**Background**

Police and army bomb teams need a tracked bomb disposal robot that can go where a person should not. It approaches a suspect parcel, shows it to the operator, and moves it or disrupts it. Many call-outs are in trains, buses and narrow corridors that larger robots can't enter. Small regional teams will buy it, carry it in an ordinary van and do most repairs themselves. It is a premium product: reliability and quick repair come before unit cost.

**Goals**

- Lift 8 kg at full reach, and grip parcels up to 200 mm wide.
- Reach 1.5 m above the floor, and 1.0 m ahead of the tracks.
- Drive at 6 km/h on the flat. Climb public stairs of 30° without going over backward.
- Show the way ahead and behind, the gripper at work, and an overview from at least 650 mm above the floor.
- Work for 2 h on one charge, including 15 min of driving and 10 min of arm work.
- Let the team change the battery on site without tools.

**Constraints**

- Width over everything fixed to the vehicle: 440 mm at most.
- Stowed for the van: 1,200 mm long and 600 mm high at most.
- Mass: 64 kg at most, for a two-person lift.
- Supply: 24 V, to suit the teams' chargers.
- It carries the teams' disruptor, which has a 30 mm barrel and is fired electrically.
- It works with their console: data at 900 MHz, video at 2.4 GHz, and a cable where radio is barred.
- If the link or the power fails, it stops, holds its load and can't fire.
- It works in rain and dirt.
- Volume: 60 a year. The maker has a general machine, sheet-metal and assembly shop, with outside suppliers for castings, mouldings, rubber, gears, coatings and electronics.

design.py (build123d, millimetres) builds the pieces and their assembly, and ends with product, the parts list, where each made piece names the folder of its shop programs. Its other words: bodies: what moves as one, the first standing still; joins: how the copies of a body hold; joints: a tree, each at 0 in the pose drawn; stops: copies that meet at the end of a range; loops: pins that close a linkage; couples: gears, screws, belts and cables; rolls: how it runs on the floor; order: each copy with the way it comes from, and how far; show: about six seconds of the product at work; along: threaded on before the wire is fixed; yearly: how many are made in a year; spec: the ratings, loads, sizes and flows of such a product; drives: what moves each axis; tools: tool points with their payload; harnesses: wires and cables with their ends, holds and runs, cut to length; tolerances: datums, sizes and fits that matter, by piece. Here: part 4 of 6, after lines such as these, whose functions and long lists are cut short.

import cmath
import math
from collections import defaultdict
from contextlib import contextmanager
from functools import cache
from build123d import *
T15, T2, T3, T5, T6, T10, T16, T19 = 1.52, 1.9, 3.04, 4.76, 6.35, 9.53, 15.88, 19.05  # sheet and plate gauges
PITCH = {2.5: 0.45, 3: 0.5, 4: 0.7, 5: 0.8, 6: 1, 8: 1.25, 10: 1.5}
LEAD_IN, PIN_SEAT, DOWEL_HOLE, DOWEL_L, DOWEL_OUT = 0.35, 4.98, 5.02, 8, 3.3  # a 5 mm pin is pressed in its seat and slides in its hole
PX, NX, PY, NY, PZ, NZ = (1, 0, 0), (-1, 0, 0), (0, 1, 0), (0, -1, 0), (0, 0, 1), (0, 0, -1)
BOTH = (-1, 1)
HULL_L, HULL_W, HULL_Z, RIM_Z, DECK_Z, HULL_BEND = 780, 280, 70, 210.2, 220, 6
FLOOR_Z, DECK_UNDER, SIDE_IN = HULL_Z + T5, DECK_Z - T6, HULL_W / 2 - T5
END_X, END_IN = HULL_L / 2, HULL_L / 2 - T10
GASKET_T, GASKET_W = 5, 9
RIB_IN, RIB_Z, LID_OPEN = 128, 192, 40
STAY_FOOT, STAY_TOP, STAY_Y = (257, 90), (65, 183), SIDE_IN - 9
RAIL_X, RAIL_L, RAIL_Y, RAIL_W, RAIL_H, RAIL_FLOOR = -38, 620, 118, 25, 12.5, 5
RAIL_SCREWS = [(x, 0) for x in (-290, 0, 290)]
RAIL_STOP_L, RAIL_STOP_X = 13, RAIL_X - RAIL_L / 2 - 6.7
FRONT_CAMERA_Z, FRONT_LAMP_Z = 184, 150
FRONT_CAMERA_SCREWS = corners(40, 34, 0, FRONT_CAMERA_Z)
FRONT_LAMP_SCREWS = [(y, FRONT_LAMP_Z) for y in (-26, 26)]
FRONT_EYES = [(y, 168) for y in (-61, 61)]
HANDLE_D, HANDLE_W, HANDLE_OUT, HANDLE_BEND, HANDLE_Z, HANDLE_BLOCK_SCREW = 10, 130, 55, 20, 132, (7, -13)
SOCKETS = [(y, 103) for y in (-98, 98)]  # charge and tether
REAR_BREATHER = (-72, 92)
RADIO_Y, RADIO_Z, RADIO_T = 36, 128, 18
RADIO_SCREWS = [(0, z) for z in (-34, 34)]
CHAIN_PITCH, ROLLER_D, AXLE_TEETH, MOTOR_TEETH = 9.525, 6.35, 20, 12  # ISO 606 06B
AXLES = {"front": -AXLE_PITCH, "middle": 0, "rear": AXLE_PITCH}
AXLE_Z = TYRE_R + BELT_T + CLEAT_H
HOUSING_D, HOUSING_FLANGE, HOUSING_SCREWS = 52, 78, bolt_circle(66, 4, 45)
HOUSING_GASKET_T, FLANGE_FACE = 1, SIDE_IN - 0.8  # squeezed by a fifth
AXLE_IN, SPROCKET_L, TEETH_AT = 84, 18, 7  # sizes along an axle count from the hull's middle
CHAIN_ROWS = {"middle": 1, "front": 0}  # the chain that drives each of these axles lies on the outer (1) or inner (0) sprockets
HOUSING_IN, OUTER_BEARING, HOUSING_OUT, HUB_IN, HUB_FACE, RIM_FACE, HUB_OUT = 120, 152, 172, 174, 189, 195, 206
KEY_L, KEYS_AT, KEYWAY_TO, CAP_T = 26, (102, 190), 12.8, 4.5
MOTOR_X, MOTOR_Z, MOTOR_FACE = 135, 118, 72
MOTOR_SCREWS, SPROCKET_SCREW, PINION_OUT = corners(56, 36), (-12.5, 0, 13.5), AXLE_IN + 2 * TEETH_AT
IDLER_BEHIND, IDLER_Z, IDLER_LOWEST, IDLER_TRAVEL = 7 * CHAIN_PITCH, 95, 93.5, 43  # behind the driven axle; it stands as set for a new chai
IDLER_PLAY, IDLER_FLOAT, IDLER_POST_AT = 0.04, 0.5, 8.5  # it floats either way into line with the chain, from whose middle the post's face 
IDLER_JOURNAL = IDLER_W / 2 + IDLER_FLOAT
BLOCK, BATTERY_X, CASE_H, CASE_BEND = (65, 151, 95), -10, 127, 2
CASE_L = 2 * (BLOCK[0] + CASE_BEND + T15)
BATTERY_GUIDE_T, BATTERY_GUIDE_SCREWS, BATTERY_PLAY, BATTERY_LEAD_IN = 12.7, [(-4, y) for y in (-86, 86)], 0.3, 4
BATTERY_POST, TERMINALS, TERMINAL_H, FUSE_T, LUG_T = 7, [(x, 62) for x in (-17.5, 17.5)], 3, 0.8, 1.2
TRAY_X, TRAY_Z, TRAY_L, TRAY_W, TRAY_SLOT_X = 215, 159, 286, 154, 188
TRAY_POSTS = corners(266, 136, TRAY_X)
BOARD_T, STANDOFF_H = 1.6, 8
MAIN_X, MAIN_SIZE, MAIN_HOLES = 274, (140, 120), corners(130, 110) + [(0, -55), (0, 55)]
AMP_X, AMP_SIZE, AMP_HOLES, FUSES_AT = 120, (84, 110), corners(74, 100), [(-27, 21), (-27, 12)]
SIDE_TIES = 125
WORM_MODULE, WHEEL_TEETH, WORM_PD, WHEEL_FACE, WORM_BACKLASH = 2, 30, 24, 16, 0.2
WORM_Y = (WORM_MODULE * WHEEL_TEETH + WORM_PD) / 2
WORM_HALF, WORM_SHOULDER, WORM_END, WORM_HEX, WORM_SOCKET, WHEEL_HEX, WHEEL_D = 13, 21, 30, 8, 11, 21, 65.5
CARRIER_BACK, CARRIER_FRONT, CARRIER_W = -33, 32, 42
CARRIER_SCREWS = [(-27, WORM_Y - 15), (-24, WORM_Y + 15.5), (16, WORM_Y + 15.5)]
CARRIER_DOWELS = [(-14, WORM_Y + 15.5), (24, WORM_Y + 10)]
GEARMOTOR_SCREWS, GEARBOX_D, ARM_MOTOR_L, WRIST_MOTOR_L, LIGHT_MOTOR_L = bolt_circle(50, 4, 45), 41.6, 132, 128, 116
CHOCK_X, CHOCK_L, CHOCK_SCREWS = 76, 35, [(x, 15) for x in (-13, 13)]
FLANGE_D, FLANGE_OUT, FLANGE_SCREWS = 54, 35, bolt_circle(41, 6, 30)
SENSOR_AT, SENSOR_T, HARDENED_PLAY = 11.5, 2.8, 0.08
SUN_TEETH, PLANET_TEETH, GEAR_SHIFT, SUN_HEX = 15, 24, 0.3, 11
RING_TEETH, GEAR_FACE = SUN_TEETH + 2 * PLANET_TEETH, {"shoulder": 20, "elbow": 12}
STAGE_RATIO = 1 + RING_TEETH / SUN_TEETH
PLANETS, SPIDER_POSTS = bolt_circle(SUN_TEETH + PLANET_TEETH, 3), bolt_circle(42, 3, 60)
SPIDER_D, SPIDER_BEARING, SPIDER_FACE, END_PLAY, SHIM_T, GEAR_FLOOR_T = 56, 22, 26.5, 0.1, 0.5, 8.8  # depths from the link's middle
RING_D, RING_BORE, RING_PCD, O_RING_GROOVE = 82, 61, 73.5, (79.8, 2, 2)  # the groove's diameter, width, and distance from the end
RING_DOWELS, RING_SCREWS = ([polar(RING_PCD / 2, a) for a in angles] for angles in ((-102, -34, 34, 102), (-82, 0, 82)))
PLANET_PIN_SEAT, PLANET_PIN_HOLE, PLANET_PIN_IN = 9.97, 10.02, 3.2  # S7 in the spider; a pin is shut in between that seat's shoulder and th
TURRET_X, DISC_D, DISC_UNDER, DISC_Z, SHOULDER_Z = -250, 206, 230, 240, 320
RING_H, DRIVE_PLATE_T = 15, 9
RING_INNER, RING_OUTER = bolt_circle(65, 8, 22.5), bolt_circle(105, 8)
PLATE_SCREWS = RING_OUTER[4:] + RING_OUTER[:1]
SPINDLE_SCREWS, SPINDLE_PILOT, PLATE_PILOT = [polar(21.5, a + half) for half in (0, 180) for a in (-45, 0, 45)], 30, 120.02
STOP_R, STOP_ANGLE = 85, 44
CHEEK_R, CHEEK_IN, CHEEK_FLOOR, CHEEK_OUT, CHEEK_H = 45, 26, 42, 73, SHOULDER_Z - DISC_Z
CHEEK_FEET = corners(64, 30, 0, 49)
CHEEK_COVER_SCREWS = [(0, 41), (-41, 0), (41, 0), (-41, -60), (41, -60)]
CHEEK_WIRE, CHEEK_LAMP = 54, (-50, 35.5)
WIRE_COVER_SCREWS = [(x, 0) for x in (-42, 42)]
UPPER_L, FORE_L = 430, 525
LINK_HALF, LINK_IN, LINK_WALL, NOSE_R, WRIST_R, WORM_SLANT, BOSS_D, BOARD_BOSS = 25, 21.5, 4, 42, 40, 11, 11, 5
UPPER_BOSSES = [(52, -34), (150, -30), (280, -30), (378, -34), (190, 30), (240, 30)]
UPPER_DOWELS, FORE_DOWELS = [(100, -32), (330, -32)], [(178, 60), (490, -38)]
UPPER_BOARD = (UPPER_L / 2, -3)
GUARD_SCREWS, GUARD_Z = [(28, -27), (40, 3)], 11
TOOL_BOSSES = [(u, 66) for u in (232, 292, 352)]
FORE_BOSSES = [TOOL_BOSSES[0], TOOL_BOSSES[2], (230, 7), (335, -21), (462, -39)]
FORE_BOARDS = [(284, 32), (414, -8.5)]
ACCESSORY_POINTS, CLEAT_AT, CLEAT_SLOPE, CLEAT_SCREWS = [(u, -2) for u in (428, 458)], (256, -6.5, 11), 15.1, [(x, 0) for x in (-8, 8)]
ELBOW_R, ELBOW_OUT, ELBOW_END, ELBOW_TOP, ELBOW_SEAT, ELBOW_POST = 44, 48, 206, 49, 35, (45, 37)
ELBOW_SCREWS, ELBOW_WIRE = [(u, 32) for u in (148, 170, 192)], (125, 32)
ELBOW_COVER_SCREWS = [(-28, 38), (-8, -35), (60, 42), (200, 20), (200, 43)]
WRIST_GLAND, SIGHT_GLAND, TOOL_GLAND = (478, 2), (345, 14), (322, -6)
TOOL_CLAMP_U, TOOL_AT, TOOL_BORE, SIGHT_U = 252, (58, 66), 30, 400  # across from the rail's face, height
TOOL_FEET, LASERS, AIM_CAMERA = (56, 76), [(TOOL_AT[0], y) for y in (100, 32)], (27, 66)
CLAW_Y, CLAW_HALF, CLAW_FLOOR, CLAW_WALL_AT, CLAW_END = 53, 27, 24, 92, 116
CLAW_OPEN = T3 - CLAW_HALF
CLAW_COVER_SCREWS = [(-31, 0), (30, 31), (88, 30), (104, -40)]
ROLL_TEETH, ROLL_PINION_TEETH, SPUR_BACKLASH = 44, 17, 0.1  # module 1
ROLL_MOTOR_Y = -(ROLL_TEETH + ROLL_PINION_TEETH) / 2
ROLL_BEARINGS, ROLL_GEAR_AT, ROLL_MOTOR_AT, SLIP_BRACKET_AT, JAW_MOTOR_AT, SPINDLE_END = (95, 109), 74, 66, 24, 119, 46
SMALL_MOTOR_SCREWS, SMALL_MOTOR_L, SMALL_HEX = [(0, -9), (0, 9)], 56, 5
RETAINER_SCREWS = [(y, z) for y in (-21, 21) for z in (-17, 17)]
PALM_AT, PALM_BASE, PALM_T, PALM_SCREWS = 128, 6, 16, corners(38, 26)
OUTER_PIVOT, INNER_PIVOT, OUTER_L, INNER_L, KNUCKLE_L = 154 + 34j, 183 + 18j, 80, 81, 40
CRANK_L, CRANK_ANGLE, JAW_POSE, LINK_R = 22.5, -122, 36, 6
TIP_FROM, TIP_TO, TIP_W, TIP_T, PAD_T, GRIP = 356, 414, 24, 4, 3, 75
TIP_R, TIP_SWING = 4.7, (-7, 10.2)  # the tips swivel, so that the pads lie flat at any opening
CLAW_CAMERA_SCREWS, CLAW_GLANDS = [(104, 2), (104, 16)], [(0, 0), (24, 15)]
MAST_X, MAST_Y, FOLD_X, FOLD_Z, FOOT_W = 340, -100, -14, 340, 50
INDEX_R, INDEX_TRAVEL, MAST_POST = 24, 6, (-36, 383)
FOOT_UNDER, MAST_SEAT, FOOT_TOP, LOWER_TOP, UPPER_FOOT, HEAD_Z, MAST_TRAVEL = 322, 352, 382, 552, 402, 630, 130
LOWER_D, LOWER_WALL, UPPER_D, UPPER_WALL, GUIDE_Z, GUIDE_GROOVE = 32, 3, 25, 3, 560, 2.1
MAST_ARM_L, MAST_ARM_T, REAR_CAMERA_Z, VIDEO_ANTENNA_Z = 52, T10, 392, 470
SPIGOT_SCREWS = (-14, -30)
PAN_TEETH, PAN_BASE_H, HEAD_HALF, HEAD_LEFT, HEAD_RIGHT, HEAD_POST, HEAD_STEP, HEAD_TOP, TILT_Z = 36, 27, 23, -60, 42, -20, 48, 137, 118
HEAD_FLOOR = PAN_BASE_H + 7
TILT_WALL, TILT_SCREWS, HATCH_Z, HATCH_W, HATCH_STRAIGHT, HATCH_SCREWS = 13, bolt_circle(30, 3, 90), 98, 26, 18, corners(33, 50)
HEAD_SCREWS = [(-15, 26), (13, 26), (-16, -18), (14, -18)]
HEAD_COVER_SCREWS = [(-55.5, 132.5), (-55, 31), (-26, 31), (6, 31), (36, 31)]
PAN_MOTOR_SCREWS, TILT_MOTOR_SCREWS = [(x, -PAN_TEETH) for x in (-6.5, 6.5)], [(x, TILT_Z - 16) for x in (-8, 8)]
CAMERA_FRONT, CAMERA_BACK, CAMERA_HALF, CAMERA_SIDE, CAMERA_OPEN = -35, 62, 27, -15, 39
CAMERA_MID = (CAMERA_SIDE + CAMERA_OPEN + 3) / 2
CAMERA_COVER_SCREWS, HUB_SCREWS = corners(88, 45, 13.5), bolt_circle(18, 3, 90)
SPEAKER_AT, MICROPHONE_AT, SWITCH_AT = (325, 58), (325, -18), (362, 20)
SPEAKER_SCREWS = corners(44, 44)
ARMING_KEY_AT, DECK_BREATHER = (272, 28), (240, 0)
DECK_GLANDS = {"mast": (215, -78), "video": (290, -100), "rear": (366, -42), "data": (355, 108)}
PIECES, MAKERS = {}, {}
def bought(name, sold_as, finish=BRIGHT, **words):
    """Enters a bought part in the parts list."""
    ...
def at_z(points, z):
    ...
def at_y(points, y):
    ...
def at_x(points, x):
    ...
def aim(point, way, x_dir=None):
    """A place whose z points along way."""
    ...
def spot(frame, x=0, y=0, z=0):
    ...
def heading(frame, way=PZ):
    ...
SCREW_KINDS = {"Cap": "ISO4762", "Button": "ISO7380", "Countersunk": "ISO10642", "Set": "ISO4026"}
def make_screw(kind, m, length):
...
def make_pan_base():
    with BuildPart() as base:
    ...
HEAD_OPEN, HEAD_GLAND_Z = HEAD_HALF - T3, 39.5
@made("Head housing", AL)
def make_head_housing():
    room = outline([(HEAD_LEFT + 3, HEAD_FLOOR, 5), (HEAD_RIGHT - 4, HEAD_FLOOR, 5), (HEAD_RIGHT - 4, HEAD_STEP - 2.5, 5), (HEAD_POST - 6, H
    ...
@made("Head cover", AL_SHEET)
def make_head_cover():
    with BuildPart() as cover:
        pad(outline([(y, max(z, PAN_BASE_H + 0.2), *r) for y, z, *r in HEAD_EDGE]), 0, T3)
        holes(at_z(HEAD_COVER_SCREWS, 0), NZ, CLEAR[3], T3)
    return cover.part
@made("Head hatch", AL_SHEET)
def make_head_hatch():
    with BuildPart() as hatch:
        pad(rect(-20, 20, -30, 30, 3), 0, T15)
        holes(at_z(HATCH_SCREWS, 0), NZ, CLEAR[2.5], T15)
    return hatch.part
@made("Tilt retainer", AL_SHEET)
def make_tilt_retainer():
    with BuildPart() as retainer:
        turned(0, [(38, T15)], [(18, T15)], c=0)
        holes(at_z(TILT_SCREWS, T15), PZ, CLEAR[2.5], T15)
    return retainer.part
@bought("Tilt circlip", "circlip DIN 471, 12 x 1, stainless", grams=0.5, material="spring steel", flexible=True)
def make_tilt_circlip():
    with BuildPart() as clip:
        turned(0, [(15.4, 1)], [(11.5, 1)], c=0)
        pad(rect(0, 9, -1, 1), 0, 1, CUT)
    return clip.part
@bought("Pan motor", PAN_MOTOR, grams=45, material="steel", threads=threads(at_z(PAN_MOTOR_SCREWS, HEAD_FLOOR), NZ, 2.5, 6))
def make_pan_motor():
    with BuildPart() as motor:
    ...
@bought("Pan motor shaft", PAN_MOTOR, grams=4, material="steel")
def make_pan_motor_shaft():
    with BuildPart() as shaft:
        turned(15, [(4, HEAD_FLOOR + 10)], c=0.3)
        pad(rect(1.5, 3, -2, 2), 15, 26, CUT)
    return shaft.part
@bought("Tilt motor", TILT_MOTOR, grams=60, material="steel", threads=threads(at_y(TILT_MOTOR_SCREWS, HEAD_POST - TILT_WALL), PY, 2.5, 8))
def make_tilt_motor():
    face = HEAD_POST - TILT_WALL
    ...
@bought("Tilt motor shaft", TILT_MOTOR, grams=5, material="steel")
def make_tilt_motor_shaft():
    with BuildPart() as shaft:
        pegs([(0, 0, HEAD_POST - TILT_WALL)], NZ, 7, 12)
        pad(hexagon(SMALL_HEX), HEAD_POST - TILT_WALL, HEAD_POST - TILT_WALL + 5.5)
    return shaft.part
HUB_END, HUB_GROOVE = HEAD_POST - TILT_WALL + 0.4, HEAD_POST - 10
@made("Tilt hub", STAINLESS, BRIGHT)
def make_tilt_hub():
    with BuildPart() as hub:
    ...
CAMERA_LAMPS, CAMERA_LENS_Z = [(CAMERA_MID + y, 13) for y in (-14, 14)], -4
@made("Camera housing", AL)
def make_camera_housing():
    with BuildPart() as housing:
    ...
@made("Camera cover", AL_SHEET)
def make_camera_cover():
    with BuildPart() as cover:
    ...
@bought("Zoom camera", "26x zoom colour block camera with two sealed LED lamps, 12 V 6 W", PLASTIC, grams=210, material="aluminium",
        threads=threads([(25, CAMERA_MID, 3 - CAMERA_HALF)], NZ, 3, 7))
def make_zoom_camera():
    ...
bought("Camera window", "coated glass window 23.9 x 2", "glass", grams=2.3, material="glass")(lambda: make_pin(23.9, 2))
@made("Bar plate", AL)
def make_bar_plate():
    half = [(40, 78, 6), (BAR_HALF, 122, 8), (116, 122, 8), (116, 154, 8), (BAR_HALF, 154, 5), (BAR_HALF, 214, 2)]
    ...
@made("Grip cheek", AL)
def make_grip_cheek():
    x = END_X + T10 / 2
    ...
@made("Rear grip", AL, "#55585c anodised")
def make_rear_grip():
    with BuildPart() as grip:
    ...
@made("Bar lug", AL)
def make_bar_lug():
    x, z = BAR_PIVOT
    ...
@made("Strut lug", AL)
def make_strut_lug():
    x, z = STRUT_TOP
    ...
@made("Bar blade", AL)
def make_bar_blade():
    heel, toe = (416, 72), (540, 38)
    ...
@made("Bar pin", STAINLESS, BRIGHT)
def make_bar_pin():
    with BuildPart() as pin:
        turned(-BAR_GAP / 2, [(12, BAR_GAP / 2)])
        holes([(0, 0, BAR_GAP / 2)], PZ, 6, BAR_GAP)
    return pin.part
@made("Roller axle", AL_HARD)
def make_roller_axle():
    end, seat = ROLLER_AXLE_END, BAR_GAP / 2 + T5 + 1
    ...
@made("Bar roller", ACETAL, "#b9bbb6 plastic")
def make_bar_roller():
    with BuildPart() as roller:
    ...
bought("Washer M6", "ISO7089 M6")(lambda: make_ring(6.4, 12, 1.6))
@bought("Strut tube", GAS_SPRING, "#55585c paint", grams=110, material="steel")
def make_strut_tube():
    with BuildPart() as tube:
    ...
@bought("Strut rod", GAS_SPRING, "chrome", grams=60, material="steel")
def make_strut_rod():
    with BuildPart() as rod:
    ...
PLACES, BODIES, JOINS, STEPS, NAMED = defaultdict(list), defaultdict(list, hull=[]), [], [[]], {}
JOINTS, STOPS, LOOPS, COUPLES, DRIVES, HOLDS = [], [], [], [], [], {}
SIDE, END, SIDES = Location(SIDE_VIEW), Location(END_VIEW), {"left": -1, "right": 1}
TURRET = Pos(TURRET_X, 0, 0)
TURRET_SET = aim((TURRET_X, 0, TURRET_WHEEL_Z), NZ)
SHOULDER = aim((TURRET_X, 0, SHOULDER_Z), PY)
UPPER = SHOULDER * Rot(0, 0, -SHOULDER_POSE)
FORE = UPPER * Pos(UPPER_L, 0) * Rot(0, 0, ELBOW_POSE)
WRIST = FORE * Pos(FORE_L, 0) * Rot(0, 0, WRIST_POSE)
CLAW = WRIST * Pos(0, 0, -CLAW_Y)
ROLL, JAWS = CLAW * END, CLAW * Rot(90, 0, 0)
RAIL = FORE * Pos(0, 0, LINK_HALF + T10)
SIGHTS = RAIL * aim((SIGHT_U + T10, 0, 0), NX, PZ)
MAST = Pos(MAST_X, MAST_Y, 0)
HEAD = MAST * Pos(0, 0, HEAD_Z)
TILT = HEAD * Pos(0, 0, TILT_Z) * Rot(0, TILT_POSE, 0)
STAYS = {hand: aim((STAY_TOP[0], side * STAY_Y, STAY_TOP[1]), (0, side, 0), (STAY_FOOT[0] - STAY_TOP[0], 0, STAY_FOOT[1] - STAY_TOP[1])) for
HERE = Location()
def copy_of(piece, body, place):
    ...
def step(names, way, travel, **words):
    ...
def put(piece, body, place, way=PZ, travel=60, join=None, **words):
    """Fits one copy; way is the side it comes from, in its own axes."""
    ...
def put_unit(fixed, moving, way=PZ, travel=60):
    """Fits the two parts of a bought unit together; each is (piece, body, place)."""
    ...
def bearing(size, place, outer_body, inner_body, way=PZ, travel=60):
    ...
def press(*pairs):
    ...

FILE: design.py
def screws(kind, m, length, body, frame, points, way, lowered=0):
    piece = f"{kind} screw M{m}x{length}"
    if piece not in PIECES:
        bought(piece, f"{SCREW_KINDS[kind]} M{m}x{length}", "zinc steel")(lambda: make_screw(kind, m, length))  # class 10.9, set with threadlocker, which also seals them
    names = [copy_of(piece, body, frame * aim(p, way)) for p in points]
    words = {"path": [heading(frame, Vector(way) * (length + 20)), (0, 0, lowered)]} if lowered else {}
    step(names, heading(frame, way), length + 6, **words)
    return names


def dowels(host, body, frame, points, way):
    for point in points:
        put("Dowel", body, frame * aim(point, way) * Pos(0, 0, DOWEL_OUT - DOWEL_L), travel=12, join=(host, "press"))


def end_cap(body, place):
    put("Shaft cap", body, place, travel=20)
    screws("Countersunk", 6, 16, body, place, [(0, 0, CAP_T)], PZ)


def tie_mount(name, host, body, place, bundle):
    """The bundle lies along the place's x."""
    mount = put("Tie mount", body, place, travel=8, join=(host, "glue"))
    HOLDS[name] = {"tie": mount, "at": spot(place, z=3.7 + bundle / 2), "along": heading(place, PX)}


def cable_gland(name, piece, body, place):
    HOLDS[f"{name} gland"] = {"by": put(piece, body, place, travel=20), "at": spot(place, z=4), "along": heading(place)}


@contextmanager
def aside(name, way, travel, **words):
    """What is fitted inside is built on the bench, then goes on as one."""
    STEPS.append([])
    yield
    steps = STEPS.pop()
    STEPS[-1].append({"group": name, "steps": steps})
    step([f"@{name}"], way, travel, **words)


def joint(name, on, moves, frame, way=PZ, kind="hinge", **words):
    JOINTS.append({"name": name, "type": kind, "on": on, "moves": moves, "at": spot(frame), "axis": heading(frame, way), **words})


def stops(name, values, *between):
    STOPS.extend({"joint": name, "at": value, "between": between} for value in values)


def build_hull():
    tub = put("Hull tub", "hull", Pos(0, 0, HULL_Z))
    put("Front wall", "hull", Pos(-END_X, 0, 0) * END, NZ, join=(tub, "weld"))  # TIG
    put("Rear wall", "hull", Pos(END_IN, 0, 0) * END, join=(tub, "weld"))
    put("Front camera", "hull", aim((-END_IN, 0, FRONT_CAMERA_Z), NX), NZ)  # outside fittings and covers are bedded in non-setting sealant that isn't drawn
    screws("Button", 3, 16, "hull", HERE, at_x(FRONT_CAMERA_SCREWS, -END_X), NX)
    put("Front lamp", "hull", aim((-END_X, 0, FRONT_LAMP_Z), NX))
    screws("Button", 3, 16, "hull", HERE, at_x(FRONT_LAMP_SCREWS, -END_IN), PX)
    for point in at_x(FRONT_EYES, -END_X):
        put("Eye bolt", "hull", aim(point, NX, PZ))
    for side in BOTH:
        put("Handle block", "hull", aim((-END_X - T10 / 2, side * HANDLE_W / 2, HANDLE_Z), (side, 0, 0), (0, side, 0)) * Pos(0, 0, -T10 / 2), (0, 0, -side))
    screws("Button", 4, 16, "hull", HERE, at_x(handle_block_screws(), -END_X - T10), NX)
    put("Front handle", "hull", aim((-END_X, 0, HANDLE_Z), NX))
    screws("Cap", 5, 20, "hull", HERE, [(-END_IN, side * HANDLE_W / 2, HANDLE_Z) for side in BOTH], PX, lowered=150)
    for side, piece in zip(BOTH, ("Video transmitter", "Data radio")):
        place = aim((END_IN, side * RADIO_Y, RADIO_Z), NX, NY)
        put(piece, "hull", place)
        screws("Button", 4, 10, "hull", place, at_z(RADIO_SCREWS, 2), PZ, lowered=150)
    for piece, point in zip(("Charge inlet", "Tether socket", "Breather"), at_x([*SOCKETS, REAR_BREATHER], END_X)):
        put(piece, "hull", aim(point, PX))
    tie_mount("front", "Front wall-1", "hull", aim((-END_IN, -72, 196), PX), 3)
    for k, x in enumerate((*range(15, -250, -SIDE_TIES), -352)):
        tie_mount(f"side {k}", tub, "hull", aim((x, -SIDE_IN, 184), PY), 3)
    for name, side in (("charge", -1), ("tether", 1)):
        tie_mount(name, "Rear wall-1", "hull", aim((END_IN, side * 78, 160), NX, PZ), 3)


def axle_frame(side, x, z=AXLE_Z):
    return aim((x, 0, z), (0, side, 0))


def build_idler(hand, side, driven):
    """The take-up of one axle chain. It is clamped, not sprung: either strand pulls in turn."""
    body, (x, post_y), y = f"{hand} {driven} idler", IDLER_POSTS[side, driven], chain_y(CHAIN_ROWS[driven])
    frame = axle_frame(side, x, IDLER_Z) * Pos(0, 0, y)
    in_mesh = frame * Rot(0, 0, 90)
    with aside(f"{hand} {driven} take-up", PZ, 150):
        put("T-slot nut M8", "hull", frame * Pos(0, 0, IDLER_POST_AT + T10))
        put("Idler post", "hull", Pos(x, post_y + T10 / 2) * SIDE, (0, 0, side), 20)
        put("Idler sleeve", "hull", frame, NZ, 20)
        wheel, _ = put_unit(("Idler sprocket", body, in_mesh), ("Idler bush", body, in_mesh), NZ, 20)
        put("Washer M8", "hull", frame * aim((0, 0, -IDLER_JOURNAL), NZ), travel=20)
        put("Hexagon bolt M8x30", "hull", frame * aim((0, 0, -IDLER_JOURNAL - 1.6), NZ), travel=40)
    screws("Countersunk", 5, 16, "hull", HERE, at_z(idler_feet(x, post_y), HULL_Z), NZ)
    joint(body, "hull", body, Pos(x, side * y, IDLER_Z), NY)
    return body, wheel


def build_drive(hand, side):
    sprockets = {}
    for which, x in AXLES.items():
        body, frame = f"{hand} {which} wheel", axle_frame(side, x)
        with aside(f"{hand} {which} axle", (0, -side, 0), 80):
            housing = put("Axle housing", "hull", frame)
            put("Housing gasket", "hull", frame * Pos(0, 0, FLANGE_FACE))
            rings = [bearing("6004", frame * Pos(0, 0, HOUSING_IN), "hull", body, NZ)]
            put("Axle sleeve", body, frame)
            rings.append(bearing("6004", frame * Pos(0, 0, OUTER_BEARING), "hull", body))
            put("Axle seal", "hull", frame * Pos(0, 0, HOUSING_OUT - 7), join=(housing, "press"))
            axle = put("Axle", body, frame, travel=100)
            for outer, inner in rings:
                press((outer, housing), (inner, axle))
            for z in KEYS_AT:
                put("Key", body, frame * Pos(0, 0, z), PX)
        screws("Button", 5, 12, "hull", frame, at_z(HOUSING_SCREWS, HULL_W / 2), PZ)
        outboard = put("Axle spacer" if which == "front" else "Axle sprocket", body, frame * Pos(0, 0, AXLE_IN + SPROCKET_L), NZ)
        sprockets[which] = put("Axle sprocket", body, frame * Pos(0, 0, AXLE_IN), NZ), outboard
        end_cap(body, frame * aim((0, 0, AXLE_IN), NZ))
        joint(f"{hand} track" if which == "rear" else body, "hull", body, Pos(x, side * OUTER_BEARING, AXLE_Z), NY)
    frame, rotor = axle_frame(side, MOTOR_X, MOTOR_Z), f"{hand} motor"
    seated = min(chain_rollers(MOTOR_FROM_AXLE, MOTOR_TEETH), key=lambda p: p.real) - MOTOR_FROM_AXLE
    shaft = frame * Rot(0, 0, -side * math.degrees(cmath.phase(seated)))
    with aside(f"{hand} gearmotor", PZ, 150):
        put("Motor bracket", "hull", Pos(MOTOR_X, side * MOTOR_FACE, FLOOR_Z) * Rot(0, 0, 90 - 90 * side))
        motor = put_unit(("Drive motor", "hull", frame), ("Drive motor shaft", rotor, shaft), NZ)
        screws("Button", 6, 16, "hull", frame, at_z(MOTOR_SCREWS, MOTOR_FACE + T5), PZ)
        hub_inward = shaft * aim((0, 0, PINION_OUT), NZ)  # which keeps it clear of the outer chain
        pinion = put("Motor sprocket", rotor, hub_inward, NZ)
        screws("Set", 5, 5, rotor, hub_inward * Pos(0.5, 0), [SPROCKET_SCREW], NX)
    screws("Countersunk", 4, 10, "hull", HERE, at_z(bracket_screws(side), HULL_Z), NZ)
    idlers = {which: build_idler(hand, side, which) for which in CHAIN_ROWS}
    outer_row, inner_row = CHAIN_ROWS.values()
    runs = (("Axle chain", "rear", outer_row, f"{hand} middle wheel", f"{hand} track", sprockets["middle"][outer_row], idlers["middle"]),
            ("Axle chain", "middle", inner_row, f"{hand} front wheel", f"{hand} middle wheel", sprockets["front"][inner_row], idlers["front"]),
            ("Motor chain", "rear", inner_row, rotor, f"{hand} track", pinion))
    for piece, start, row, follows, drive, driven, *take_ups in runs:  # each chain is laid on open and closed by its connecting link; it is drawn at rest with the hull
        loop = put(piece, "hull", Pos(AXLES[start], side * chain_y(row), AXLE_Z) * SIDE, in_place="wound")
        COUPLES.append({"follows": follows, "drive": drive, "between": [driven, sprockets[start][row]], "belt": loop})
        COUPLES.extend({"follows": idler, "drive": drive, "between": [wheel, sprockets[start][row]], "belt": loop, "crossed": True} for idler, wheel in take_ups)
    joint(rotor, "hull", rotor, Pos(MOTOR_X, side * MOTOR_FACE, MOTOR_Z), NY)
    DRIVES.append({"joint": f"{hand} track", "by": motor, "rated": 18, "peak": 54, "speed": 980, "brake": True})


def build_electronics():
    for end in BOTH:
        place = Pos(BATTERY_X + end * CASE_L / 2, 0, FLOOR_Z) * Rot(0, 0, 90 - 90 * end)
        put("Battery guide", "hull", place, path=[(-end * 12, 0, 0), (0, 0, 150)])
        screws("Countersunk", 5, 16, "hull", place, at_z(BATTERY_GUIDE_SCREWS, -T5), NZ)
        put("Tray post", "hull", place * Pos(BATTERY_POST, 0, BATTERY_GUIDE_T), travel=150)
        screws("Countersunk", 5, 25, "hull", place, [(BATTERY_POST, 0, -T5)], NZ)
    for hand, side in SIDES.items():
        build_drive(hand, side)
    for point in at_z(TRAY_POSTS, FLOOR_Z):
        put("Tray post", "hull", Pos(point), travel=150)
    screws("Countersunk", 5, 12, "hull", HERE, at_z(TRAY_POSTS, HULL_Z), NZ)
    with aside("tray", PZ, 80):
        tray = put("Electronics tray", "hull", Pos(0, 0, TRAY_Z))
        for point in at_z(standoff_spots(), TRAY_Z):
            put("Standoff", "hull", Pos(point), NZ, 20, join=(tray, "press"))
        put("Gap pad", "hull", Pos(AMP_X, 0, TRAY_Z + T3), join=(tray, "glue"))
        for k, x in enumerate((180, 105)):
            tie_mount(f"tray {k}", tray, "hull", Pos(x, -69, TRAY_Z + T3), 3)
        put("Main board", "hull", Pos(MAIN_X, 0, TRAY_Z + STANDOFF_H))
        put("Drive amplifier", "hull", Pos(AMP_X, 0, TRAY_Z + STANDOFF_H))
        screws("Button", 3, 6, "hull", HERE, at_z(standoff_spots(), TRAY_Z + STANDOFF_H + BOARD_T), PZ)
    screws("Button", 5, 12, "hull", HERE, at_z(TRAY_POSTS, TRAY_Z + T3), PZ)
    with aside("battery pack", PZ, 150):
        case = put("Battery case", "hull", Pos(BATTERY_X, 0, FLOOR_Z) * Rot(0, 0, 90))
        for end in BOTH:
            put("Battery block", "hull", Pos(BATTERY_X + end * BLOCK[0] / 2, 0, FLOOR_Z + T15), travel=130, join=(case, "glue"))  # the pack is changed as a whole
        fuse = Pos(BATTERY_X, TERMINALS[0][1], FLOOR_Z + T15 + TERMINAL_Z)
        put("Main fuse", "hull", fuse)
        screws("Button", 5, 8, "hull", fuse, at_z(FUSE_SCREWS, FUSE_T), PZ)
        for block, point in zip(PLACES["Battery block"], at_z(TERMINALS, TERMINAL_Z + LUG_T)):
            screws("Button", 5, 8, "hull", block, [point], PZ)
        tie_mount("battery", "Battery block-2", "hull", Pos(BATTERY_X + 10, 38, FLOOR_Z + T15 + BLOCK[2]), 6.3)
    bar = Pos(BATTERY_X, 0, TRAY_Z + BATTERY_GUIDE_T)
    put("Battery bar", "hull", bar, path=[(-155, 0, 0), (0, 0, 60)])
    for point in at_z(BATTERY_BAR_SCREWS, T5):
        put("Thumb screw", "hull", bar * Pos(point), path=[(0, 0, 12.5), (point[0] / 8, 0, 0), (0, 0, 40)])


AXIS_RATINGS = {"turret": {"rated": 45, "peak": 90, "speed": 28}, "wrist": {"rated": 45, "peak": 90, "speed": 28, "brake": True},  # the worm passes 0.45 of its power
                # 3.7 Nm x 156 x 0.42 would give 240 Nm; each driver limits the current to what its gears are rated for
                "shoulder": {"rated": 200, "peak": 260, "speed": 10, "brake": True}, "elbow": {"rated": 120, "peak": 160, "speed": 10, "brake": True}}


def turn_between(frame, other):
    """The angle of the other's x in the frame's plane."""
    x, y, _ = heading(frame.inverse() * other, PX)
    return math.degrees(math.atan2(y, x))


def worm_drive(name, body, frame, wheel_place, wheel_body, motor, screw_length=10, screw_face=-LINK_HALF, over_shaft=False):
    """Fits a worm unit to body and a wheel on the joint's axis; wheel_place has z toward the open side. Over a shaft that is already in, both go down in mesh."""
    rotor, along, geared = f"{name} worm", frame * Pos(0, WORM_Y) * Rot(0, 90, 0), name in GEAR_FACE
    flipped = heading(frame.inverse() * wheel_place)[2]
    in_mesh = along * Rot(0, 0, WHEEL_TEETH * (turn_between(frame, wheel_place) - 90) - 90)
    put_wheel = lambda: put("Sun worm wheel" if geared else "Worm wheel", wheel_body, wheel_place, path=[heading(frame, (0, -4, 0)), heading(wheel_place, (0, 0, 60))])
    with aside(f"{name} worm unit", heading(wheel_place), 60):
        dowels(put("Worm carrier", body, frame), body, frame, at_z(CARRIER_DOWELS, -flipped * LINK_IN), (0, 0, -flipped))
        with aside(f"{name} worm and bearings", heading(along), 70):
            worm = put("Worm", rotor, in_mesh)
            for end in BOTH:  # face to face
                press((bearing("7002", along * aim((0, 0, end * WORM_SHOULDER), (0, 0, end)), body, rotor)[1], worm))
        unit = put_unit((motor, body, along * Pos(0, 0, CARRIER_FRONT)), (f"{motor} shaft", rotor, in_mesh * Pos(0, 0, CARRIER_FRONT)))
        screws("Cap", 3, 8, body, along, at_z(GEARMOTOR_SCREWS, CARRIER_FRONT + 3), PZ)
        if over_shaft:
            wheel = put_wheel()
    screws("Countersunk", 4, screw_length, body, frame, at_z(CARRIER_SCREWS[1:] if geared else CARRIER_SCREWS, flipped * screw_face), (0, 0, -flipped))
    if not over_shaft:
        wheel = put_wheel()
    ratio = WHEEL_TEETH * (STAGE_RATIO / (STAGE_RATIO - 1) if geared else 1)  # a sun's turn counts from its spider
    COUPLES.append({"follows": rotor, "drive": wheel_body if geared else name, "ratio": flipped * ratio, "between": [worm, wheel]})
    DRIVES.append({"joint": name, "by": unit, **AXIS_RATINGS[name]})
    joint(rotor, body, rotor, along)
    NAMED[f"{name} motor"] = unit[0]


def motor_chocks(body, link, worm_set):
    for frame in chock_frames(worm_set):
        put("Motor chock", body, link * frame)
        screws("Countersunk", 4, 8, body, link * frame, at_z(CHOCK_SCREWS, -LINK_HALF), NZ)


def angle_sensor(name, half, body, link, shaft_place, shaft_body):
    sensor, rotor = put_unit(("Angle sensor", body, link * SENSOR_WAYS[name] * Pos(0, 0, -SENSOR_AT)), ("Sensor rotor", shaft_body, shaft_place * Pos(0, 0, -SENSOR_AT)))
    press((sensor, half))
    NAMED[f"{name} sensor"] = sensor
    return rotor


def geared_end(name, half, worm_set, place, other, sense):
    """Worm set and planetary stage at one end of the upper arm. place and other are the spider's; sense is 1 where the spider is on the moving side."""
    body, stage, sun_body, ring_place = "upper arm", name.title(), f"{name} sun", UPPER * RING_WAYS[name]
    ring_turn = turn_between(place, ring_place)
    sun_place = place * Rot(0, 0, (180 - ring_turn * RING_TEETH) / SUN_TEETH)
    outer, inner = bearing("6905", place * Pos(0, 0, -SPIDER_BEARING), body, other, NZ)
    with aside(f"{name} ring", NY, 20):
        ring = put(f"{stage} ring", body, ring_place)
        dowels(ring, body, ring_place, at_z(RING_DOWELS, -LINK_HALF), PZ)
        put("Ring seal", body, place * Pos(0, 0, gears_to(name) + O_RING_GROOVE[2]), NZ, 10)
    screws("Countersunk", 4, 10, body, ring_place, at_z(RING_SCREWS, -LINK_IN), PZ)
    with aside(f"{name} spider", NY, 60):  # pressed in before sensor and wheel, while a sleeve can back the bearing's inner ring
        carrier = put(f"{stage} spider", other, place)
        put("Needle cup 13x12", other, place * Pos(0, 0, -WHEEL_FACE / 2 - 12.4), join=(carrier, "press"))
        for point in at_z(PLANETS, PLANET_PIN_IN - SPIDER_FACE):
            put(f"{stage} planet pin", other, place * aim(point, NZ), join=(carrier, "press"))
    press((outer, half), (inner, carrier))
    motor_chocks(body, UPPER, worm_set)
    rotor = angle_sensor(name, half, body, UPPER, place * Pos(0, 0, -0.3), other)
    JOINS.append([rotor, carrier, "glue"])  # retaining compound
    worm_drive(name, body, UPPER * worm_set, sun_place, sun_body, "Arm motor")
    sun = put(f"{stage} sun", sun_body, sun_place, NZ, 70)
    put("Sun washer", sun_body, place * Pos(0, 0, WHEEL_FACE / 2), travel=20)
    screws("Button", 5, 10, sun_body, place, [(0, 0, WHEEL_FACE / 2 + 1.2)], PZ)
    cups = (10, 10) if GEAR_FACE[name] == 20 else (12,)
    for k, point in enumerate(PLANETS):
        planet_body, frame = f"{name} planet {k + 1}", place * Pos(*point) * Rot(0, 0, 120 * k + (ring_turn - 120 * k) * RING_TEETH / PLANET_TEETH)
        with aside(planet_body, NY, 40):
            planet = put(f"{stage} planet", planet_body, frame)
            for width, z, way in zip(cups, (gears_to(name), GEARS_FROM), (PZ, NZ)):
                put(f"Needle cup 10x{width}", planet_body, frame * aim((0, 0, z), way), NZ, 20, join=(planet, "press"))
        put("Planet shim", other, frame * Pos(0, 0, gear_floor(name)), NZ, 20)
        joint(planet_body, other, planet_body, frame * Pos(0, 0, GEARS_FROM))
        COUPLES.append({"follows": planet_body, "drive": name, "ratio": -sense * RING_TEETH / PLANET_TEETH, "between": [planet, ring], "planet": True})
    joint(sun_body, other, sun_body, place * Pos(0, 0, -SPIDER_BEARING))
    COUPLES.append({"follows": sun_body, "drive": planet_body, "ratio": -PLANET_TEETH / SUN_TEETH, "between": [sun, planet], "planet": True})


def gear_cheek(piece, body, place, name, joint_place):
    with aside(piece.lower(), NY, 50):
        cheek = put(piece, body, place)
        put("Needle cup 8x8", body, joint_place * Pos(0, 0, gear_floor(name) - 8.2), join=(cheek, "press"))


def joint_driver(body, link, centre, piece="Joint driver"):
    put(piece, body, link * Pos(*centre, BOARD_BOSS - LINK_IN))
    screws("Button", 3, 6, body, link, at_z(driver_spots(centre), BOARD_BOSS - LINK_IN + BOARD_T), PZ)


def build_upper_arm():
    body, half = "upper arm", put("Upper arm left", "upper arm", UPPER)
    dowels(half, body, UPPER, at_z(UPPER_DOWELS, 0), PZ)
    put("Grease nipple", body, UPPER * NIPPLE, travel=20)
    geared_end("shoulder", half, SHOULDER_SET, SHOULDER, "turret", -1)
    geared_end("elbow", half, ELBOW_SET, FORE, "forearm", 1)
    for name, x in (("shoulder sensor", 100), ("elbow sensor", UPPER_L - 100)):
        tie_mount(name, half, body, UPPER * Pos(x, -16, -LINK_IN), 2.4)
    joint_driver(body, UPPER, UPPER_BOARD)
    with aside("upper arm lid", PY, 60):
        lid = put("Upper arm right", body, UPPER)
        put("Gear guard", body, UPPER * Pos(0, 0, GUARD_Z - T15), NZ)
        put("Gear guard", body, UPPER * Pos(UPPER_L, 0, GUARD_Z) * Rot(0, 180, 0))
        screws("Button", 3, 8, body, UPPER, at_z(GUARD_POSTS, GUARD_Z - T15), NZ)
        for name, x in (("shoulder", 100), ("elbow", UPPER_L - 100)):
            tie_mount(name, lid, body, UPPER * aim((x, -15, LINK_IN), NZ), 5)
    screws("Cap", 4, 30, body, UPPER, at_z(UPPER_BOSSES, 4.4 - LINK_HALF), NZ)
    screws("Countersunk", 4, 10, body, UPPER, at_z(spots(CARRIER_SCREWS, SHOULDER_SET, ELBOW_SET), LINK_HALF), PZ)
    for shaft, other, cheek in ((SHOULDER, "turret", "Right shoulder cheek-1"), (FORE, "forearm", "Right elbow cheek-1")):
        outer, inner = bearing("6805", shaft * Pos(0, 0, TRUNNION_END - 7), other, body)
        press((inner, lid), (outer, cheek))


def build_forearm():
    body, half = "forearm", put("Forearm left", "forearm", FORE)
    dowels(half, body, FORE, at_z(FORE_DOWELS, 0), PZ)
    screws("Countersunk", 4, 6, body, FORE, at_z(ACCESSORY_POINTS, -LINK_HALF), NZ)  # they blank the accessory points
    motor_chocks(body, FORE, WRIST_SET)
    outer, inner = bearing("6005", WRIST * Pos(0, 0, -SENSOR_AT - 12), body, "wrist")
    press((outer, half), (inner, put("Wrist shaft", "wrist", WRIST, NZ)))  # while a sleeve can back the bearing's inner ring
    angle_sensor("wrist", half, body, FORE, WRIST, "wrist")
    worm_drive("wrist", body, FORE * WRIST_SET, WRIST, "wrist", "Wrist motor", over_shaft=True)
    put("Wrist spacer", "wrist", WRIST)
    for centre, piece in zip(FORE_BOARDS, ("Wrist driver", "Joint driver")):
        joint_driver(body, FORE, centre, piece)
    tie_mount("forearm", half, body, FORE * Pos(212, 34, -LINK_IN), 5)
    tie_mount("wrist sensor", half, body, FORE * Pos(362, 17, -LINK_IN), 2.4)
    outer, inner = bearing("6804", WRIST * Pos(0, 0, WRIST_BEARING_AT), body, "wrist")
    press((outer, put("Forearm right", body, FORE)), (inner, "Wrist shaft-1"))
    screws("Cap", 4, 30, body, FORE, at_z(FORE_BOSSES, 4.4 - LINK_HALF), NZ)
    screws("Countersunk", 4, 10, body, FORE, at_z(spots(CARRIER_SCREWS, WRIST_SET), LINK_HALF), PZ)
    put("Wrist cap", "wrist", WRIST)
    screws("Countersunk", 6, 16, "wrist", WRIST, [(0, 0, CHEEK_IN + CAP_T)], PZ)
    for name, piece, point in (("wrist", "Wide gland", WRIST_GLAND), ("sight", "Narrow gland", SIGHT_GLAND), ("tool", "Narrow gland", TOOL_GLAND)):
        cable_gland(name, piece, body, FORE * Pos(*point, LINK_HALF))
    put("Lead cleat", body, FORE * CLEAT)
    screws("Button", 3, 16, body, FORE * CLEAT, at_z(CLEAT_SCREWS, 12), PZ)
    with aside("tool mount", PY, 40):
        put("Tool rail", body, RAIL * Pos(0, 0, -T10))
        clamp = RAIL * aim((TOOL_CLAMP_U + T19, 0, 0), NX, PZ)
        put("Tool clamp", body, clamp, PX)
        put("Sight bracket", body, SIGHTS, PX)
        screws("Countersunk", 5, 20, body, RAIL, at_z(tool_feet(), -T10), NZ)
        put("Clamp knob", body, clamp * aim((TOOL_AT[0] + 32, TOOL_AT[1] + 11, T19 / 2), PY))
        for piece, point in (("Aiming laser", LASERS[0]), ("Aiming laser", LASERS[1]), ("Aiming camera", AIM_CAMERA)):
            put(piece, body, SIGHTS * aim((*point, 0), NZ))
    screws("Button", 4, 20, body, RAIL, at_z(TOOL_BOSSES, 0), PZ)


def build_jaws():
    put("Palm", "claw", JAWS)
    nut = put("Jaw nut", "jaw nut", JAWS * Pos(CRANK_PIN.real, 0))
    put("Thrust washer", "claw", ROLL * Pos(0, 0, PALM_AT - 1), NZ)
    screw = put("Jaw screw", "jaw screw", ROLL, NZ, 70)
    COUPLES.append({"follows": "jaw nut", "drive": "jaws", "ratio": -PITCH[10] / 360, "between": [nut, screw]})
    for hand, frame in (("right", JAWS), ("left", JAWS * Rot(180, 0, 0))):
        crank, guide, finger = f"{hand} crank", f"{hand} guide link", f"{hand} finger"
        for piece, body, pivot, angle, pins in (("Crank link", crank, OUTER_PIVOT, JAW_POSE, (OUTER_PIVOT, CRANK_PIN, OUTER_KNUCKLE)),
                                                ("Guide link", guide, INNER_PIVOT, INNER_POSE, (INNER_PIVOT, INNER_KNUCKLE))):
            place = frame * Pos(*xy(pivot)) * Rot(0, 0, angle)
            links = [put(piece, body, place * Pos(0, 0, -PALM_T / 2 - 0.2 - T5), NZ), put(piece, body, place * Pos(0, 0, PALM_T / 2 + 0.2))]
            if body == crank:
                put("Finger", finger, frame * Pos(0, 0, -T16 / 2), PY)
            for point in pins:
                pin = put("Claw pin", body, frame * Pos(*xy(point), -13))
                press(*((pin, link) for link in links))
        swivel = f"{hand} fingertip"
        tip = put("Fingertip", swivel, frame * Pos(0, GRIP + PAD_T) * Rot(-90, 0, 0), NZ)
        put("Claw pin", swivel, frame * Pos(*xy(TIP_PIVOT), -13), join=(tip, "press"))
        put("Finger pad", swivel, frame * Pos(0, GRIP) * Rot(-90, 0, 0), NZ, join=(tip, "glue"))
        joint(swivel, finger, swivel, frame * Pos(*xy(TIP_PIVOT)), range=TIP_SWING, holds_by="load")
        stops(swivel, TIP_SWING, tip, BODIES[finger][0])
        joint(crank, "claw", crank, frame * Pos(*xy(OUTER_PIVOT)))
        joint(guide, "claw", guide, frame * Pos(*xy(INNER_PIVOT)))
        joint(finger, crank, finger, frame * Pos(*xy(OUTER_KNUCKLE)))
        LOOPS.append({"between": [finger, guide], "at": spot(frame, *xy(INNER_KNUCKLE)), "axis": heading(frame)})
        LOOPS.append({"between": ["jaw nut", crank], "type": "slot", "at": spot(frame, *xy(CRANK_PIN)), "axis": heading(frame), "along": heading(frame, PY)})


def build_roll_drive():
    housing = put("Claw housing", "wrist", CLAW)
    rings = [bearing("6806", ROLL * Pos(0, 0, ROLL_BEARINGS[0]), "wrist", "claw")]
    put("Roll spacer", "wrist", ROLL)
    rings.append(bearing("6806", ROLL * Pos(0, 0, ROLL_BEARINGS[1]), "wrist", "claw"))
    put("Bearing retainer", "wrist", ROLL * Pos(0, 0, CLAW_END))
    screws("Countersunk", 3, 8, "wrist", ROLL, at_z(RETAINER_SCREWS, CLAW_END + T3), PZ)
    gear_place = ROLL * Pos(0, 0, ROLL_GEAR_AT) * Rot(0, 0, -90)
    gear = put("Roll gear", "claw", gear_place, path=[heading(CLAW, (-4, 0, 0)), heading(CLAW, (0, 0, -60))])
    bracket = ROLL * Pos(0, 0, SLIP_BRACKET_AT + 12)
    put("Slip ring bracket", "wrist", bracket, NY)
    screws("Countersunk", 3, 8, "wrist", CLAW, at_z(SLIP_BRACKET_FEET, CLAW_HALF), PZ)
    with aside("roll spindle", heading(ROLL), 110):
        spindle = put("Roll spindle", "claw", ROLL)
        motor = put_unit(("Jaw motor", "claw", ROLL * Pos(0, 0, JAW_MOTOR_AT)), ("Jaw motor shaft", "jaw screw", ROLL * Pos(0, 0, JAW_MOTOR_AT)), NZ, 100)
        screws("Countersunk", 3, 10, "claw", ROLL, at_z(SMALL_MOTOR_SCREWS, JAW_MOTOR_AT + 4), PZ)
        with aside("claw slip ring", heading(ROLL, NZ), 30):  # its leads are soldered to the motor before the plug goes in
            plug = put("Spindle plug", "claw", ROLL)
            _, rotor = put_unit(("Slip ring", "wrist", ROLL * Pos(0, 0, SLIP_BRACKET_AT)), ("Slip ring rotor", "claw", ROLL * Pos(0, 0, SLIP_BRACKET_AT)), NZ)
    press((plug, spindle))
    screws("Set", 3, 5, "wrist", bracket, [(0, -11.2, BRACKET_T / 2)], NY)
    DRIVES.append({"joint": "jaws", "by": motor, "rated": 1.3, "peak": 4.5, "speed": 780})  # they close at the current limit, 200 N at any opening, and the screw locks
    for outer, inner in rings:
        press((outer, housing))
        JOINS.append([inner, spindle, "glue"])  # retaining compound against creep; the spindle's shoulder and the gear hold the rings endwise
    screws("Set", 4, 6, "claw", gear_place, [(19.5, 0, SPUR_GEARS["roll gear"][-1])], PX)
    JOINS.append([rotor, plug, "glue"])
    place = ROLL * Pos(ROLL_MOTOR_Y, 0, ROLL_MOTOR_AT)
    pinion_place = ROLL * Pos(ROLL_MOTOR_Y, 0, ROLL_GEAR_AT) * Rot(0, 0, 180)
    with aside("roll drive", None, None, path=[heading(CLAW, (0, -2.4, 0)), heading(CLAW, (0, 0, -60))]):
        put("Roll motor bracket", "wrist", place)
        motor = put_unit(("Roll motor", "wrist", place), ("Roll motor shaft", "roll pinion", place * Rot(0, 0, 180)), NZ)
        screws("Countersunk", 3, 12, "wrist", place, at_z(SMALL_MOTOR_SCREWS, BRACKET_T), PZ)
        pinion = put("Roll pinion", "roll pinion", pinion_place)
        screws("Set", 3, 4, "roll pinion", pinion_place, [(6.5, 0, SPUR_GEARS["roll pinion"][-1])], PX)
    screws("Countersunk", 3, 8, "wrist", CLAW, at_z(ROLL_BRACKET_FEET, CLAW_HALF), PZ)
    COUPLES.append({"follows": "roll pinion", "drive": "claw roll", "ratio": -ROLL_TEETH / ROLL_PINION_TEETH, "between": [pinion, gear]})
    DRIVES.append({"joint": "claw roll", "by": motor, "rated": 11, "peak": 16, "speed": 92})
    joint("roll pinion", "wrist", "roll pinion", place)


def build_claw():
    with aside("claw", NY, 40):
        build_roll_drive()
    screws("Countersunk", 6, 16, "wrist", WRIST, at_z(FLANGE_SCREWS, -FLANGE_OUT - 7), NZ)
    with aside("claw cover", NY, 40):
        put("Claw cover", "wrist", CLAW * Pos(0, 0, -CLAW_HALF))
        put("Claw camera", "wrist", CLAW, NZ)
        screws("Countersunk", 3, 8, "wrist", CLAW, at_z(CLAW_CAMERA_SCREWS, CLAW_OPEN), PZ)
        for name, piece, point in zip(("claw", "claw camera"), ("Wide gland", "Narrow gland"), CLAW_GLANDS):
            cable_gland(name, piece, "wrist", CLAW * aim((*point, -CLAW_HALF), NZ))
    screws("Button", 3, 8, "wrist", CLAW, at_z(CLAW_COVER_SCREWS, -CLAW_HALF), NZ)
    with aside("jaws", heading(ROLL), 40):
        build_jaws()
    screws("Countersunk", 5, 12, "claw", ROLL, at_z(PALM_SCREWS, PALM_AT + PALM_BASE), PZ)

def cheek_frame(side):
    return aim((TURRET_X, 0, SHOULDER_Z), (0, side, 0), (-side, 0, 0))


def build_arm():
    build_upper_arm()
    gear_cheek("Left shoulder cheek", "turret", cheek_frame(-1), "shoulder", SHOULDER)
    screws("Cap", 6, 16, "turret", SHOULDER, at_z(SPIDER_POSTS, gear_floor("shoulder") - GEAR_FLOOR_T), NZ)
    gear_cheek("Left elbow cheek", "forearm", FORE, "elbow", FORE)
    screws("Countersunk", 6, 16, "forearm", FORE, at_z(SPIDER_POSTS, -ELBOW_OUT), NZ)
    with aside("forearm", PY, 80):
        build_forearm()
    tie_mount("elbow cheek", put("Right elbow cheek", "forearm", FORE), "forearm", FORE * aim((78, 20, CHEEK_IN + 3), PZ, (*ELBOW_WIRE, 0)), 5)
    for side in BOTH:
        screws("Cap", 6, 20, "forearm", FORE, at_z(ELBOW_SCREWS, side * ELBOW_SEAT), (0, 0, side))
    put("Cable post", "forearm", FORE * aim(*at_y([ELBOW_POST], ELBOW_TOP), PY))
    build_claw()
    tie_mount("cheek", put("Right shoulder cheek", "turret", cheek_frame(1)), "turret", cheek_frame(1) * aim((0, -48, CHEEK_FLOOR), PZ, PY), 5.4)
    for side in BOTH:
        put("Turret lamp", "turret", cheek_frame(side) * aim((side * CHEEK_R, *CHEEK_LAMP), (side, 0, 0)))
    with aside("turret disc", NZ, 40):
        put("Turret disc", "turret", TURRET)
        put("Wire cover", "turret", TURRET * Pos(0, 0, DISC_Z))
        screws("Button", 3, 8, "turret", TURRET, at_z(WIRE_COVER_SCREWS, DISC_Z + T15), PZ)
        screws("Cap", 8, 10, "turret", TURRET, at_z(disc_stops(), DISC_UNDER), NZ)
    for side in BOTH:
        screws("Countersunk", 6, 20, "turret", TURRET, [(x, side * y, DISC_UNDER) for x, y in CHEEK_FEET], NZ)


def build_deck():
    deck = put("Deck", "deck", Pos(0, 0, DECK_UNDER))
    for side in BOTH:
        put("Deck rib", "deck", Pos(0, side * (RIB_IN + T6 / 2) + T6 / 2) * SIDE, NY, join=(deck, "weld"))  # stitched
    for hand, side in SIDES.items():
        place = STAYS[hand]
        put("Stay lug", "deck", Pos(0, side * (STAY_Y - 5 - T6 / 2) + T6 / 2) * SIDE, NY, join=(deck, "weld"))
        NAMED[f"{hand} stay"] = put_unit(("Stay tube", f"{hand} stay tube", place), ("Stay rod", f"{hand} stay rod", place))
        put("Stay sleeve", "deck", place * Pos(0, 0, -5), travel=20)
        screws("Button", 6, 16, "deck", place, [(0, 0, 5)], PZ)
        put("Sleeve nut", "hull", place * aim((STAY_L, 0, -5), NZ), travel=20)
    put("Deck gasket", "deck", Pos(0, 0, DECK_UNDER - GASKET_T), NZ, join=(deck, "glue"))
    with aside("slewing ring", NZ, 60):
        put_unit(("Slewing ring outer", "deck", TURRET * Pos(0, 0, RING_Z)), ("Slewing ring inner", "turret", TURRET * Pos(0, 0, RING_Z)))
        put("Turret spindle", "turret", TURRET, travel=80)
        screws("Cap", 5, 25, "turret", TURRET, at_z(RING_INNER, DISC_UNDER - 5.5), PZ)
    screws("Cap", 5, 16, "deck", TURRET_SET, at_z(RING_OUTER[1:4], TURRET_WHEEL_Z - RING_Z - 5.5), PZ)
    put("Turret seal", "turret", TURRET * Pos(0, 0, DECK_Z), travel=20)
    screws("Cap", 6, 6, "deck", TURRET, [(-STOP_R, 0, DECK_Z)], PZ)
    for side in BOTH:
        place = Pos(RAIL_X, side * RAIL_Y, DECK_Z)
        put("Deck rail", "deck", place)
        screws("Button", 3, 10, "deck", place, at_z(RAIL_SCREWS, RAIL_FLOOR), PZ)
        put("Rail stop", "deck", Pos(RAIL_STOP_X, side * RAIL_Y, DECK_Z))
        screws("Button", 4, 16, "deck", HERE, [(RAIL_STOP_X, side * RAIL_Y, DECK_Z + T10)], PZ)
    for piece, point in (("Speaker", SPEAKER_AT), ("Microphone", MICROPHONE_AT), ("Stop switch", SWITCH_AT), ("Arming switch", ARMING_KEY_AT), ("Breather", DECK_BREATHER)):
        put(piece, "deck", Pos(*point, DECK_Z))
    screws("Button", 3, 16, "deck", Pos(*SPEAKER_AT, DECK_Z), at_z(SPEAKER_SCREWS, 10), PZ)
    for k, x in enumerate(range(180, -71, -SIDE_TIES)):
        for name, y, bundle in (("turret", -108, 4), ("arm", 104, 5.4)):
            tie_mount(f"{name} {k}", deck, "deck", aim((x, y, DECK_UNDER), NZ), bundle)
    tie_mount("arm 3", deck, "deck", aim((-125, 62, DECK_UNDER), NZ, (1, 2, 0)), 5.4)
    tie_mount("turret sensor", deck, "deck", aim((-139, -57, DECK_UNDER), NZ, (1, -2, 0)), 2.4)
    for name, point in DECK_GLANDS.items():
        cable_gland(name, "Wide gland" if name == "mast" else "Narrow gland", "deck", Pos(*point, DECK_Z))


def build_turret_drive():
    screws("Cap", 6, 30, "turret", TURRET, at_z(SPINDLE_SCREWS, SPINDLE_UNDER), NZ)
    with aside("turret drive", NZ, 80):
        plate = put("Turret drive plate", "deck", TURRET_SET)
        place = TURRET_SET * Pos(0, 0, -SENSOR_AT)
        NAMED["turret sensor"], _ = put_unit(("Angle sensor", "deck", place), ("Sensor rotor", "turret", place))
        worm_drive("turret", "deck", TURRET_SET, TURRET_SET, "turret", "Light motor", 16, 1 - LINK_IN - DRIVE_PLATE_T)
    press((NAMED["turret sensor"], plate))
    screws("Cap", 5, 30, "deck", TURRET_SET, at_z(PLATE_SCREWS, -LINK_IN), PZ)
    put("Spindle nut", "turret", TURRET_SET * Pos(0, 0, WHEEL_FACE / 2))


def close_cheeks():
    for side in BOTH:
        put("Shoulder cover", "turret", cheek_frame(side) * Pos(0, 0, CHEEK_OUT))
        screws("Button", 3, 8, "turret", cheek_frame(side), at_z(CHEEK_COVER_SCREWS, CHEEK_OUT + T3), PZ)
        put("Elbow cover", "forearm", FORE * Pos(0, 0, side * (ELBOW_OUT + T2 / 2) - T2 / 2), (0, 0, side))
        screws("Button", 3, 8, "forearm", FORE, at_z(ELBOW_COVER_SCREWS, side * (ELBOW_OUT + T2)), (0, 0, side))


def build_head():
    base = put("Pan base", "head", HEAD)
    rings = [bearing("6803", HEAD, "head", "upper mast", NZ)]
    spigot = put("Pan spigot", "upper mast", HEAD, NZ)
    rings.append(bearing("6803", HEAD * Pos(0, 0, 8), "head", "upper mast"))  # pressed by both rings at once
    for outer, inner in rings:
        press((outer, base), (inner, spigot))
    gear = put("Mast gear", "upper mast", HEAD, join=(spigot, "press"))
    case, rotor = put_unit(("Slip ring", "upper mast", HEAD * Pos(0, 0, 22 - SLIP_L)), ("Slip ring rotor", "head", HEAD * Pos(0, 0, 22 - SLIP_L)))
    place, hub_place = HEAD * Pos(0, -PAN_TEETH) * Rot(0, 0, 180 / PAN_TEETH), TILT * Rot(-90, 0, 0)
    with aside("head housing", PZ, 40):
        housing = put("Head housing", "head", HEAD)
        pan = [copy_of("Pan motor", "head", HEAD), copy_of("Pan motor shaft", "pan pinion", place)]
        step(pan, None, None, path=[(0, 0, 20), (50, 0, 0)])
        screws("Countersunk", 2.5, 12, "head", HEAD, at_z(PAN_MOTOR_SCREWS, PAN_BASE_H), NZ)
        pinion = put("Pan pinion", "pan pinion", place, NZ)
        screws("Set", 3, 4, "pan pinion", place, [(5.5, 0, SPUR_GEARS["pan pinion"][-1])], PX)
        tilt = [copy_of("Tilt motor", "head", HEAD), copy_of("Tilt motor shaft", "camera", hub_place)]
        step(tilt, None, None, path=[(0, -5.8, -6), (50, 0, 0)])
        screws("Countersunk", 2.5, 20, "head", HEAD, at_y(TILT_MOTOR_SCREWS, HEAD_POST), PY)
        with aside("tilt bearings", PY, 30):
            hub = put("Tilt hub", "camera", hub_place)
            retainer = HEAD * aim((0, HEAD_POST, TILT_Z), PY, NX)
            put("Tilt retainer", "head", retainer, NZ, 20)
            for z in (HEAD_POST - 5, HUB_GROOVE):
                outer, inner = bearing("6801", hub_place * Pos(0, 0, z), "head", "camera", NZ, 20)
                press((outer, housing), (inner, hub))
            put("Tilt circlip", "camera", hub_place * Pos(0, 0, HUB_GROOVE - 1.05), NZ, 10)
        screws("Button", 2.5, 8, "head", retainer, at_z(TILT_SCREWS, T15), PZ)
        cable_gland("head", "Narrow gland", "head", HEAD * aim((0, HEAD_RIGHT, HEAD_GLAND_Z), PY))
    JOINS.extend(([case, spigot, "glue"], [rotor, housing, "glue"]))  # the silicone that holds the rotor also pots its leads in the hole
    screws("Cap", 3, 25, "head", HEAD, at_z(HEAD_SCREWS, 6.5), NZ)
    put("Camera housing", "camera", TILT, PY)
    screws("Countersunk", 3, 6, "camera", hub_place, at_z(HUB_SCREWS, CAMERA_SIDE + 3), PZ)
    put("Zoom camera", "camera", TILT, path=[heading(TILT, (6, 0, 0)), (0, 60, 0)])
    screws("Countersunk", 3, 8, "camera", TILT, [(25, CAMERA_MID, -CAMERA_HALF)], NZ)
    put("Camera window", "camera", TILT * aim((CAMERA_FRONT + 2, CAMERA_MID, CAMERA_LENS_Z), NX), travel=10, join=("Camera housing-1", "glue"))
    put("Camera cover", "camera", TILT * Pos(0, CAMERA_OPEN + T3) * SIDE, NZ)
    screws("Button", 3, 8, "camera", TILT, at_y(CAMERA_COVER_SCREWS, CAMERA_OPEN + T3), PY)
    cable_gland("camera", "Narrow gland", "camera", TILT * aim((0, CAMERA_OPEN + T3, 0), PY))
    for side in BOTH:
        put("Head cover", "head", HEAD * Pos(side * (HEAD_OPEN + T3 / 2) - T3 / 2, 0) * END, (0, 0, side))
        screws("Button", 3, 8, "head", HEAD, at_x(HEAD_COVER_SCREWS, side * HEAD_HALF), (side, 0, 0))
    hatch = HEAD * Pos(0, HEAD_LEFT, HATCH_Z) * SIDE
    put("Head hatch", "head", hatch)
    screws("Button", 2.5, 5, "head", hatch, at_z(HATCH_SCREWS, T15), PZ)
    COUPLES.append({"follows": "pan pinion", "drive": "pan", "ratio": 1, "between": [pinion, gear]})
    DRIVES.extend(({"joint": "pan", "by": pan, "rated": 0.95, "peak": 1.5, "speed": 60}, {"joint": "tilt", "by": tilt, "rated": 1, "peak": 1.5, "speed": 30}))
    joint("pan pinion", "head", "pan pinion", place * Pos(0, 0, HEAD_FLOOR))


def build_mast():
    face = FOOT_W / 2 + T10
    index = MAST * aim(at_y(INDEX_HOLES, -face)[0], NY)
    with aside("mast hinge", PZ, 40):
        foot = put("Mast foot", "mast", MAST)
        cable_gland("foot", "Wide gland", "mast", MAST * aim((0, 0, FOOT_UNDER), NZ))
        pin, = screws("Cap", 5, 8, "mast", MAST, at_y([FOLD_STOP], FOOT_W / 2), PY)
        plate = put("Mast plate", "deck", MAST * Pos(0, face) * SIDE, NZ)
        put("Tapped mast plate", "deck", MAST * Pos(0, -FOOT_W / 2) * SIDE)
        put("Mast knob", "deck", MAST * aim((FOLD_X, face, FOLD_Z), PY), travel=90)
        put("Cable post", "deck", MAST * Pos(MAST_POST[0], T10 / 2 - face, MAST_POST[1]))
        plunger = put_unit(("Plunger body", "deck", index), ("Plunger pin", "mast pin", index), travel=25)
    screws("Countersunk", 5, 16, "deck", HERE, at_z(mast_feet(), DECK_UNDER), NZ)
    put("Lower mast tube", "mast", MAST)
    screws("Set", 6, 6, "mast", MAST, [(22, 0, 368)], PX)
    for piece, place in (("Rear camera", MAST * Pos(0, 0, REAR_CAMERA_Z)), ("Video antenna", MAST * Pos(0, 0, VIDEO_ANTENNA_Z) * Rot(0, 0, 180))):
        put("Mast arm", "mast", place, travel=170)
        screws("Set", 4, 8, "mast", place, [(-24, 0, MAST_ARM_T / 2)], NX)
        put(piece, "mast", place * Pos(MAST_ARM_L, 0, MAST_ARM_T))
    put("Mast collar", "mast", MAST)
    screws("Set", 4, 5, "mast", MAST, [(-21, 0, LOWER_TOP - 8)], NX)
    tube = put("Upper mast tube", "upper mast", MAST, travel=180)
    guide, = screws("Cap", 5, 10, "mast", MAST, [(0, 20.5, GUIDE_Z)], PY)
    knob = put("Collar knob", "mast", MAST * aim((UPPER_D / 2 + 10, 0, GUIDE_Z), PX))
    with aside("camera head", PZ, 60):
        build_head()
    screws("Button", 4, 8, "upper mast", HEAD, [(-UPPER_D / 2, 0, z) for z in SPIGOT_SCREWS], NX)
    joint("mast pin", "deck", "mast pin", index, kind="slide", range=[0, INDEX_TRAVEL], holds_by="hand")  # its own spring returns it
    stops("mast pin", (0, INDEX_TRAVEL), *plunger)
    joint("mast fold", "deck", "mast", MAST * Pos(FOLD_X, 0, FOLD_Z), NY, range=[0, 90], holds_by=[plate, foot], after={"mast pin": INDEX_TRAVEL})
    joint("mast lift", "mast", "upper mast", MAST * Pos(0, 0, GUIDE_Z), kind="slide", range=[0, MAST_TRAVEL], holds_by=[knob, tube])
    stops("mast fold", (0, 90), pin, plate)
    stops("mast lift", (0, MAST_TRAVEL), tube, guide)
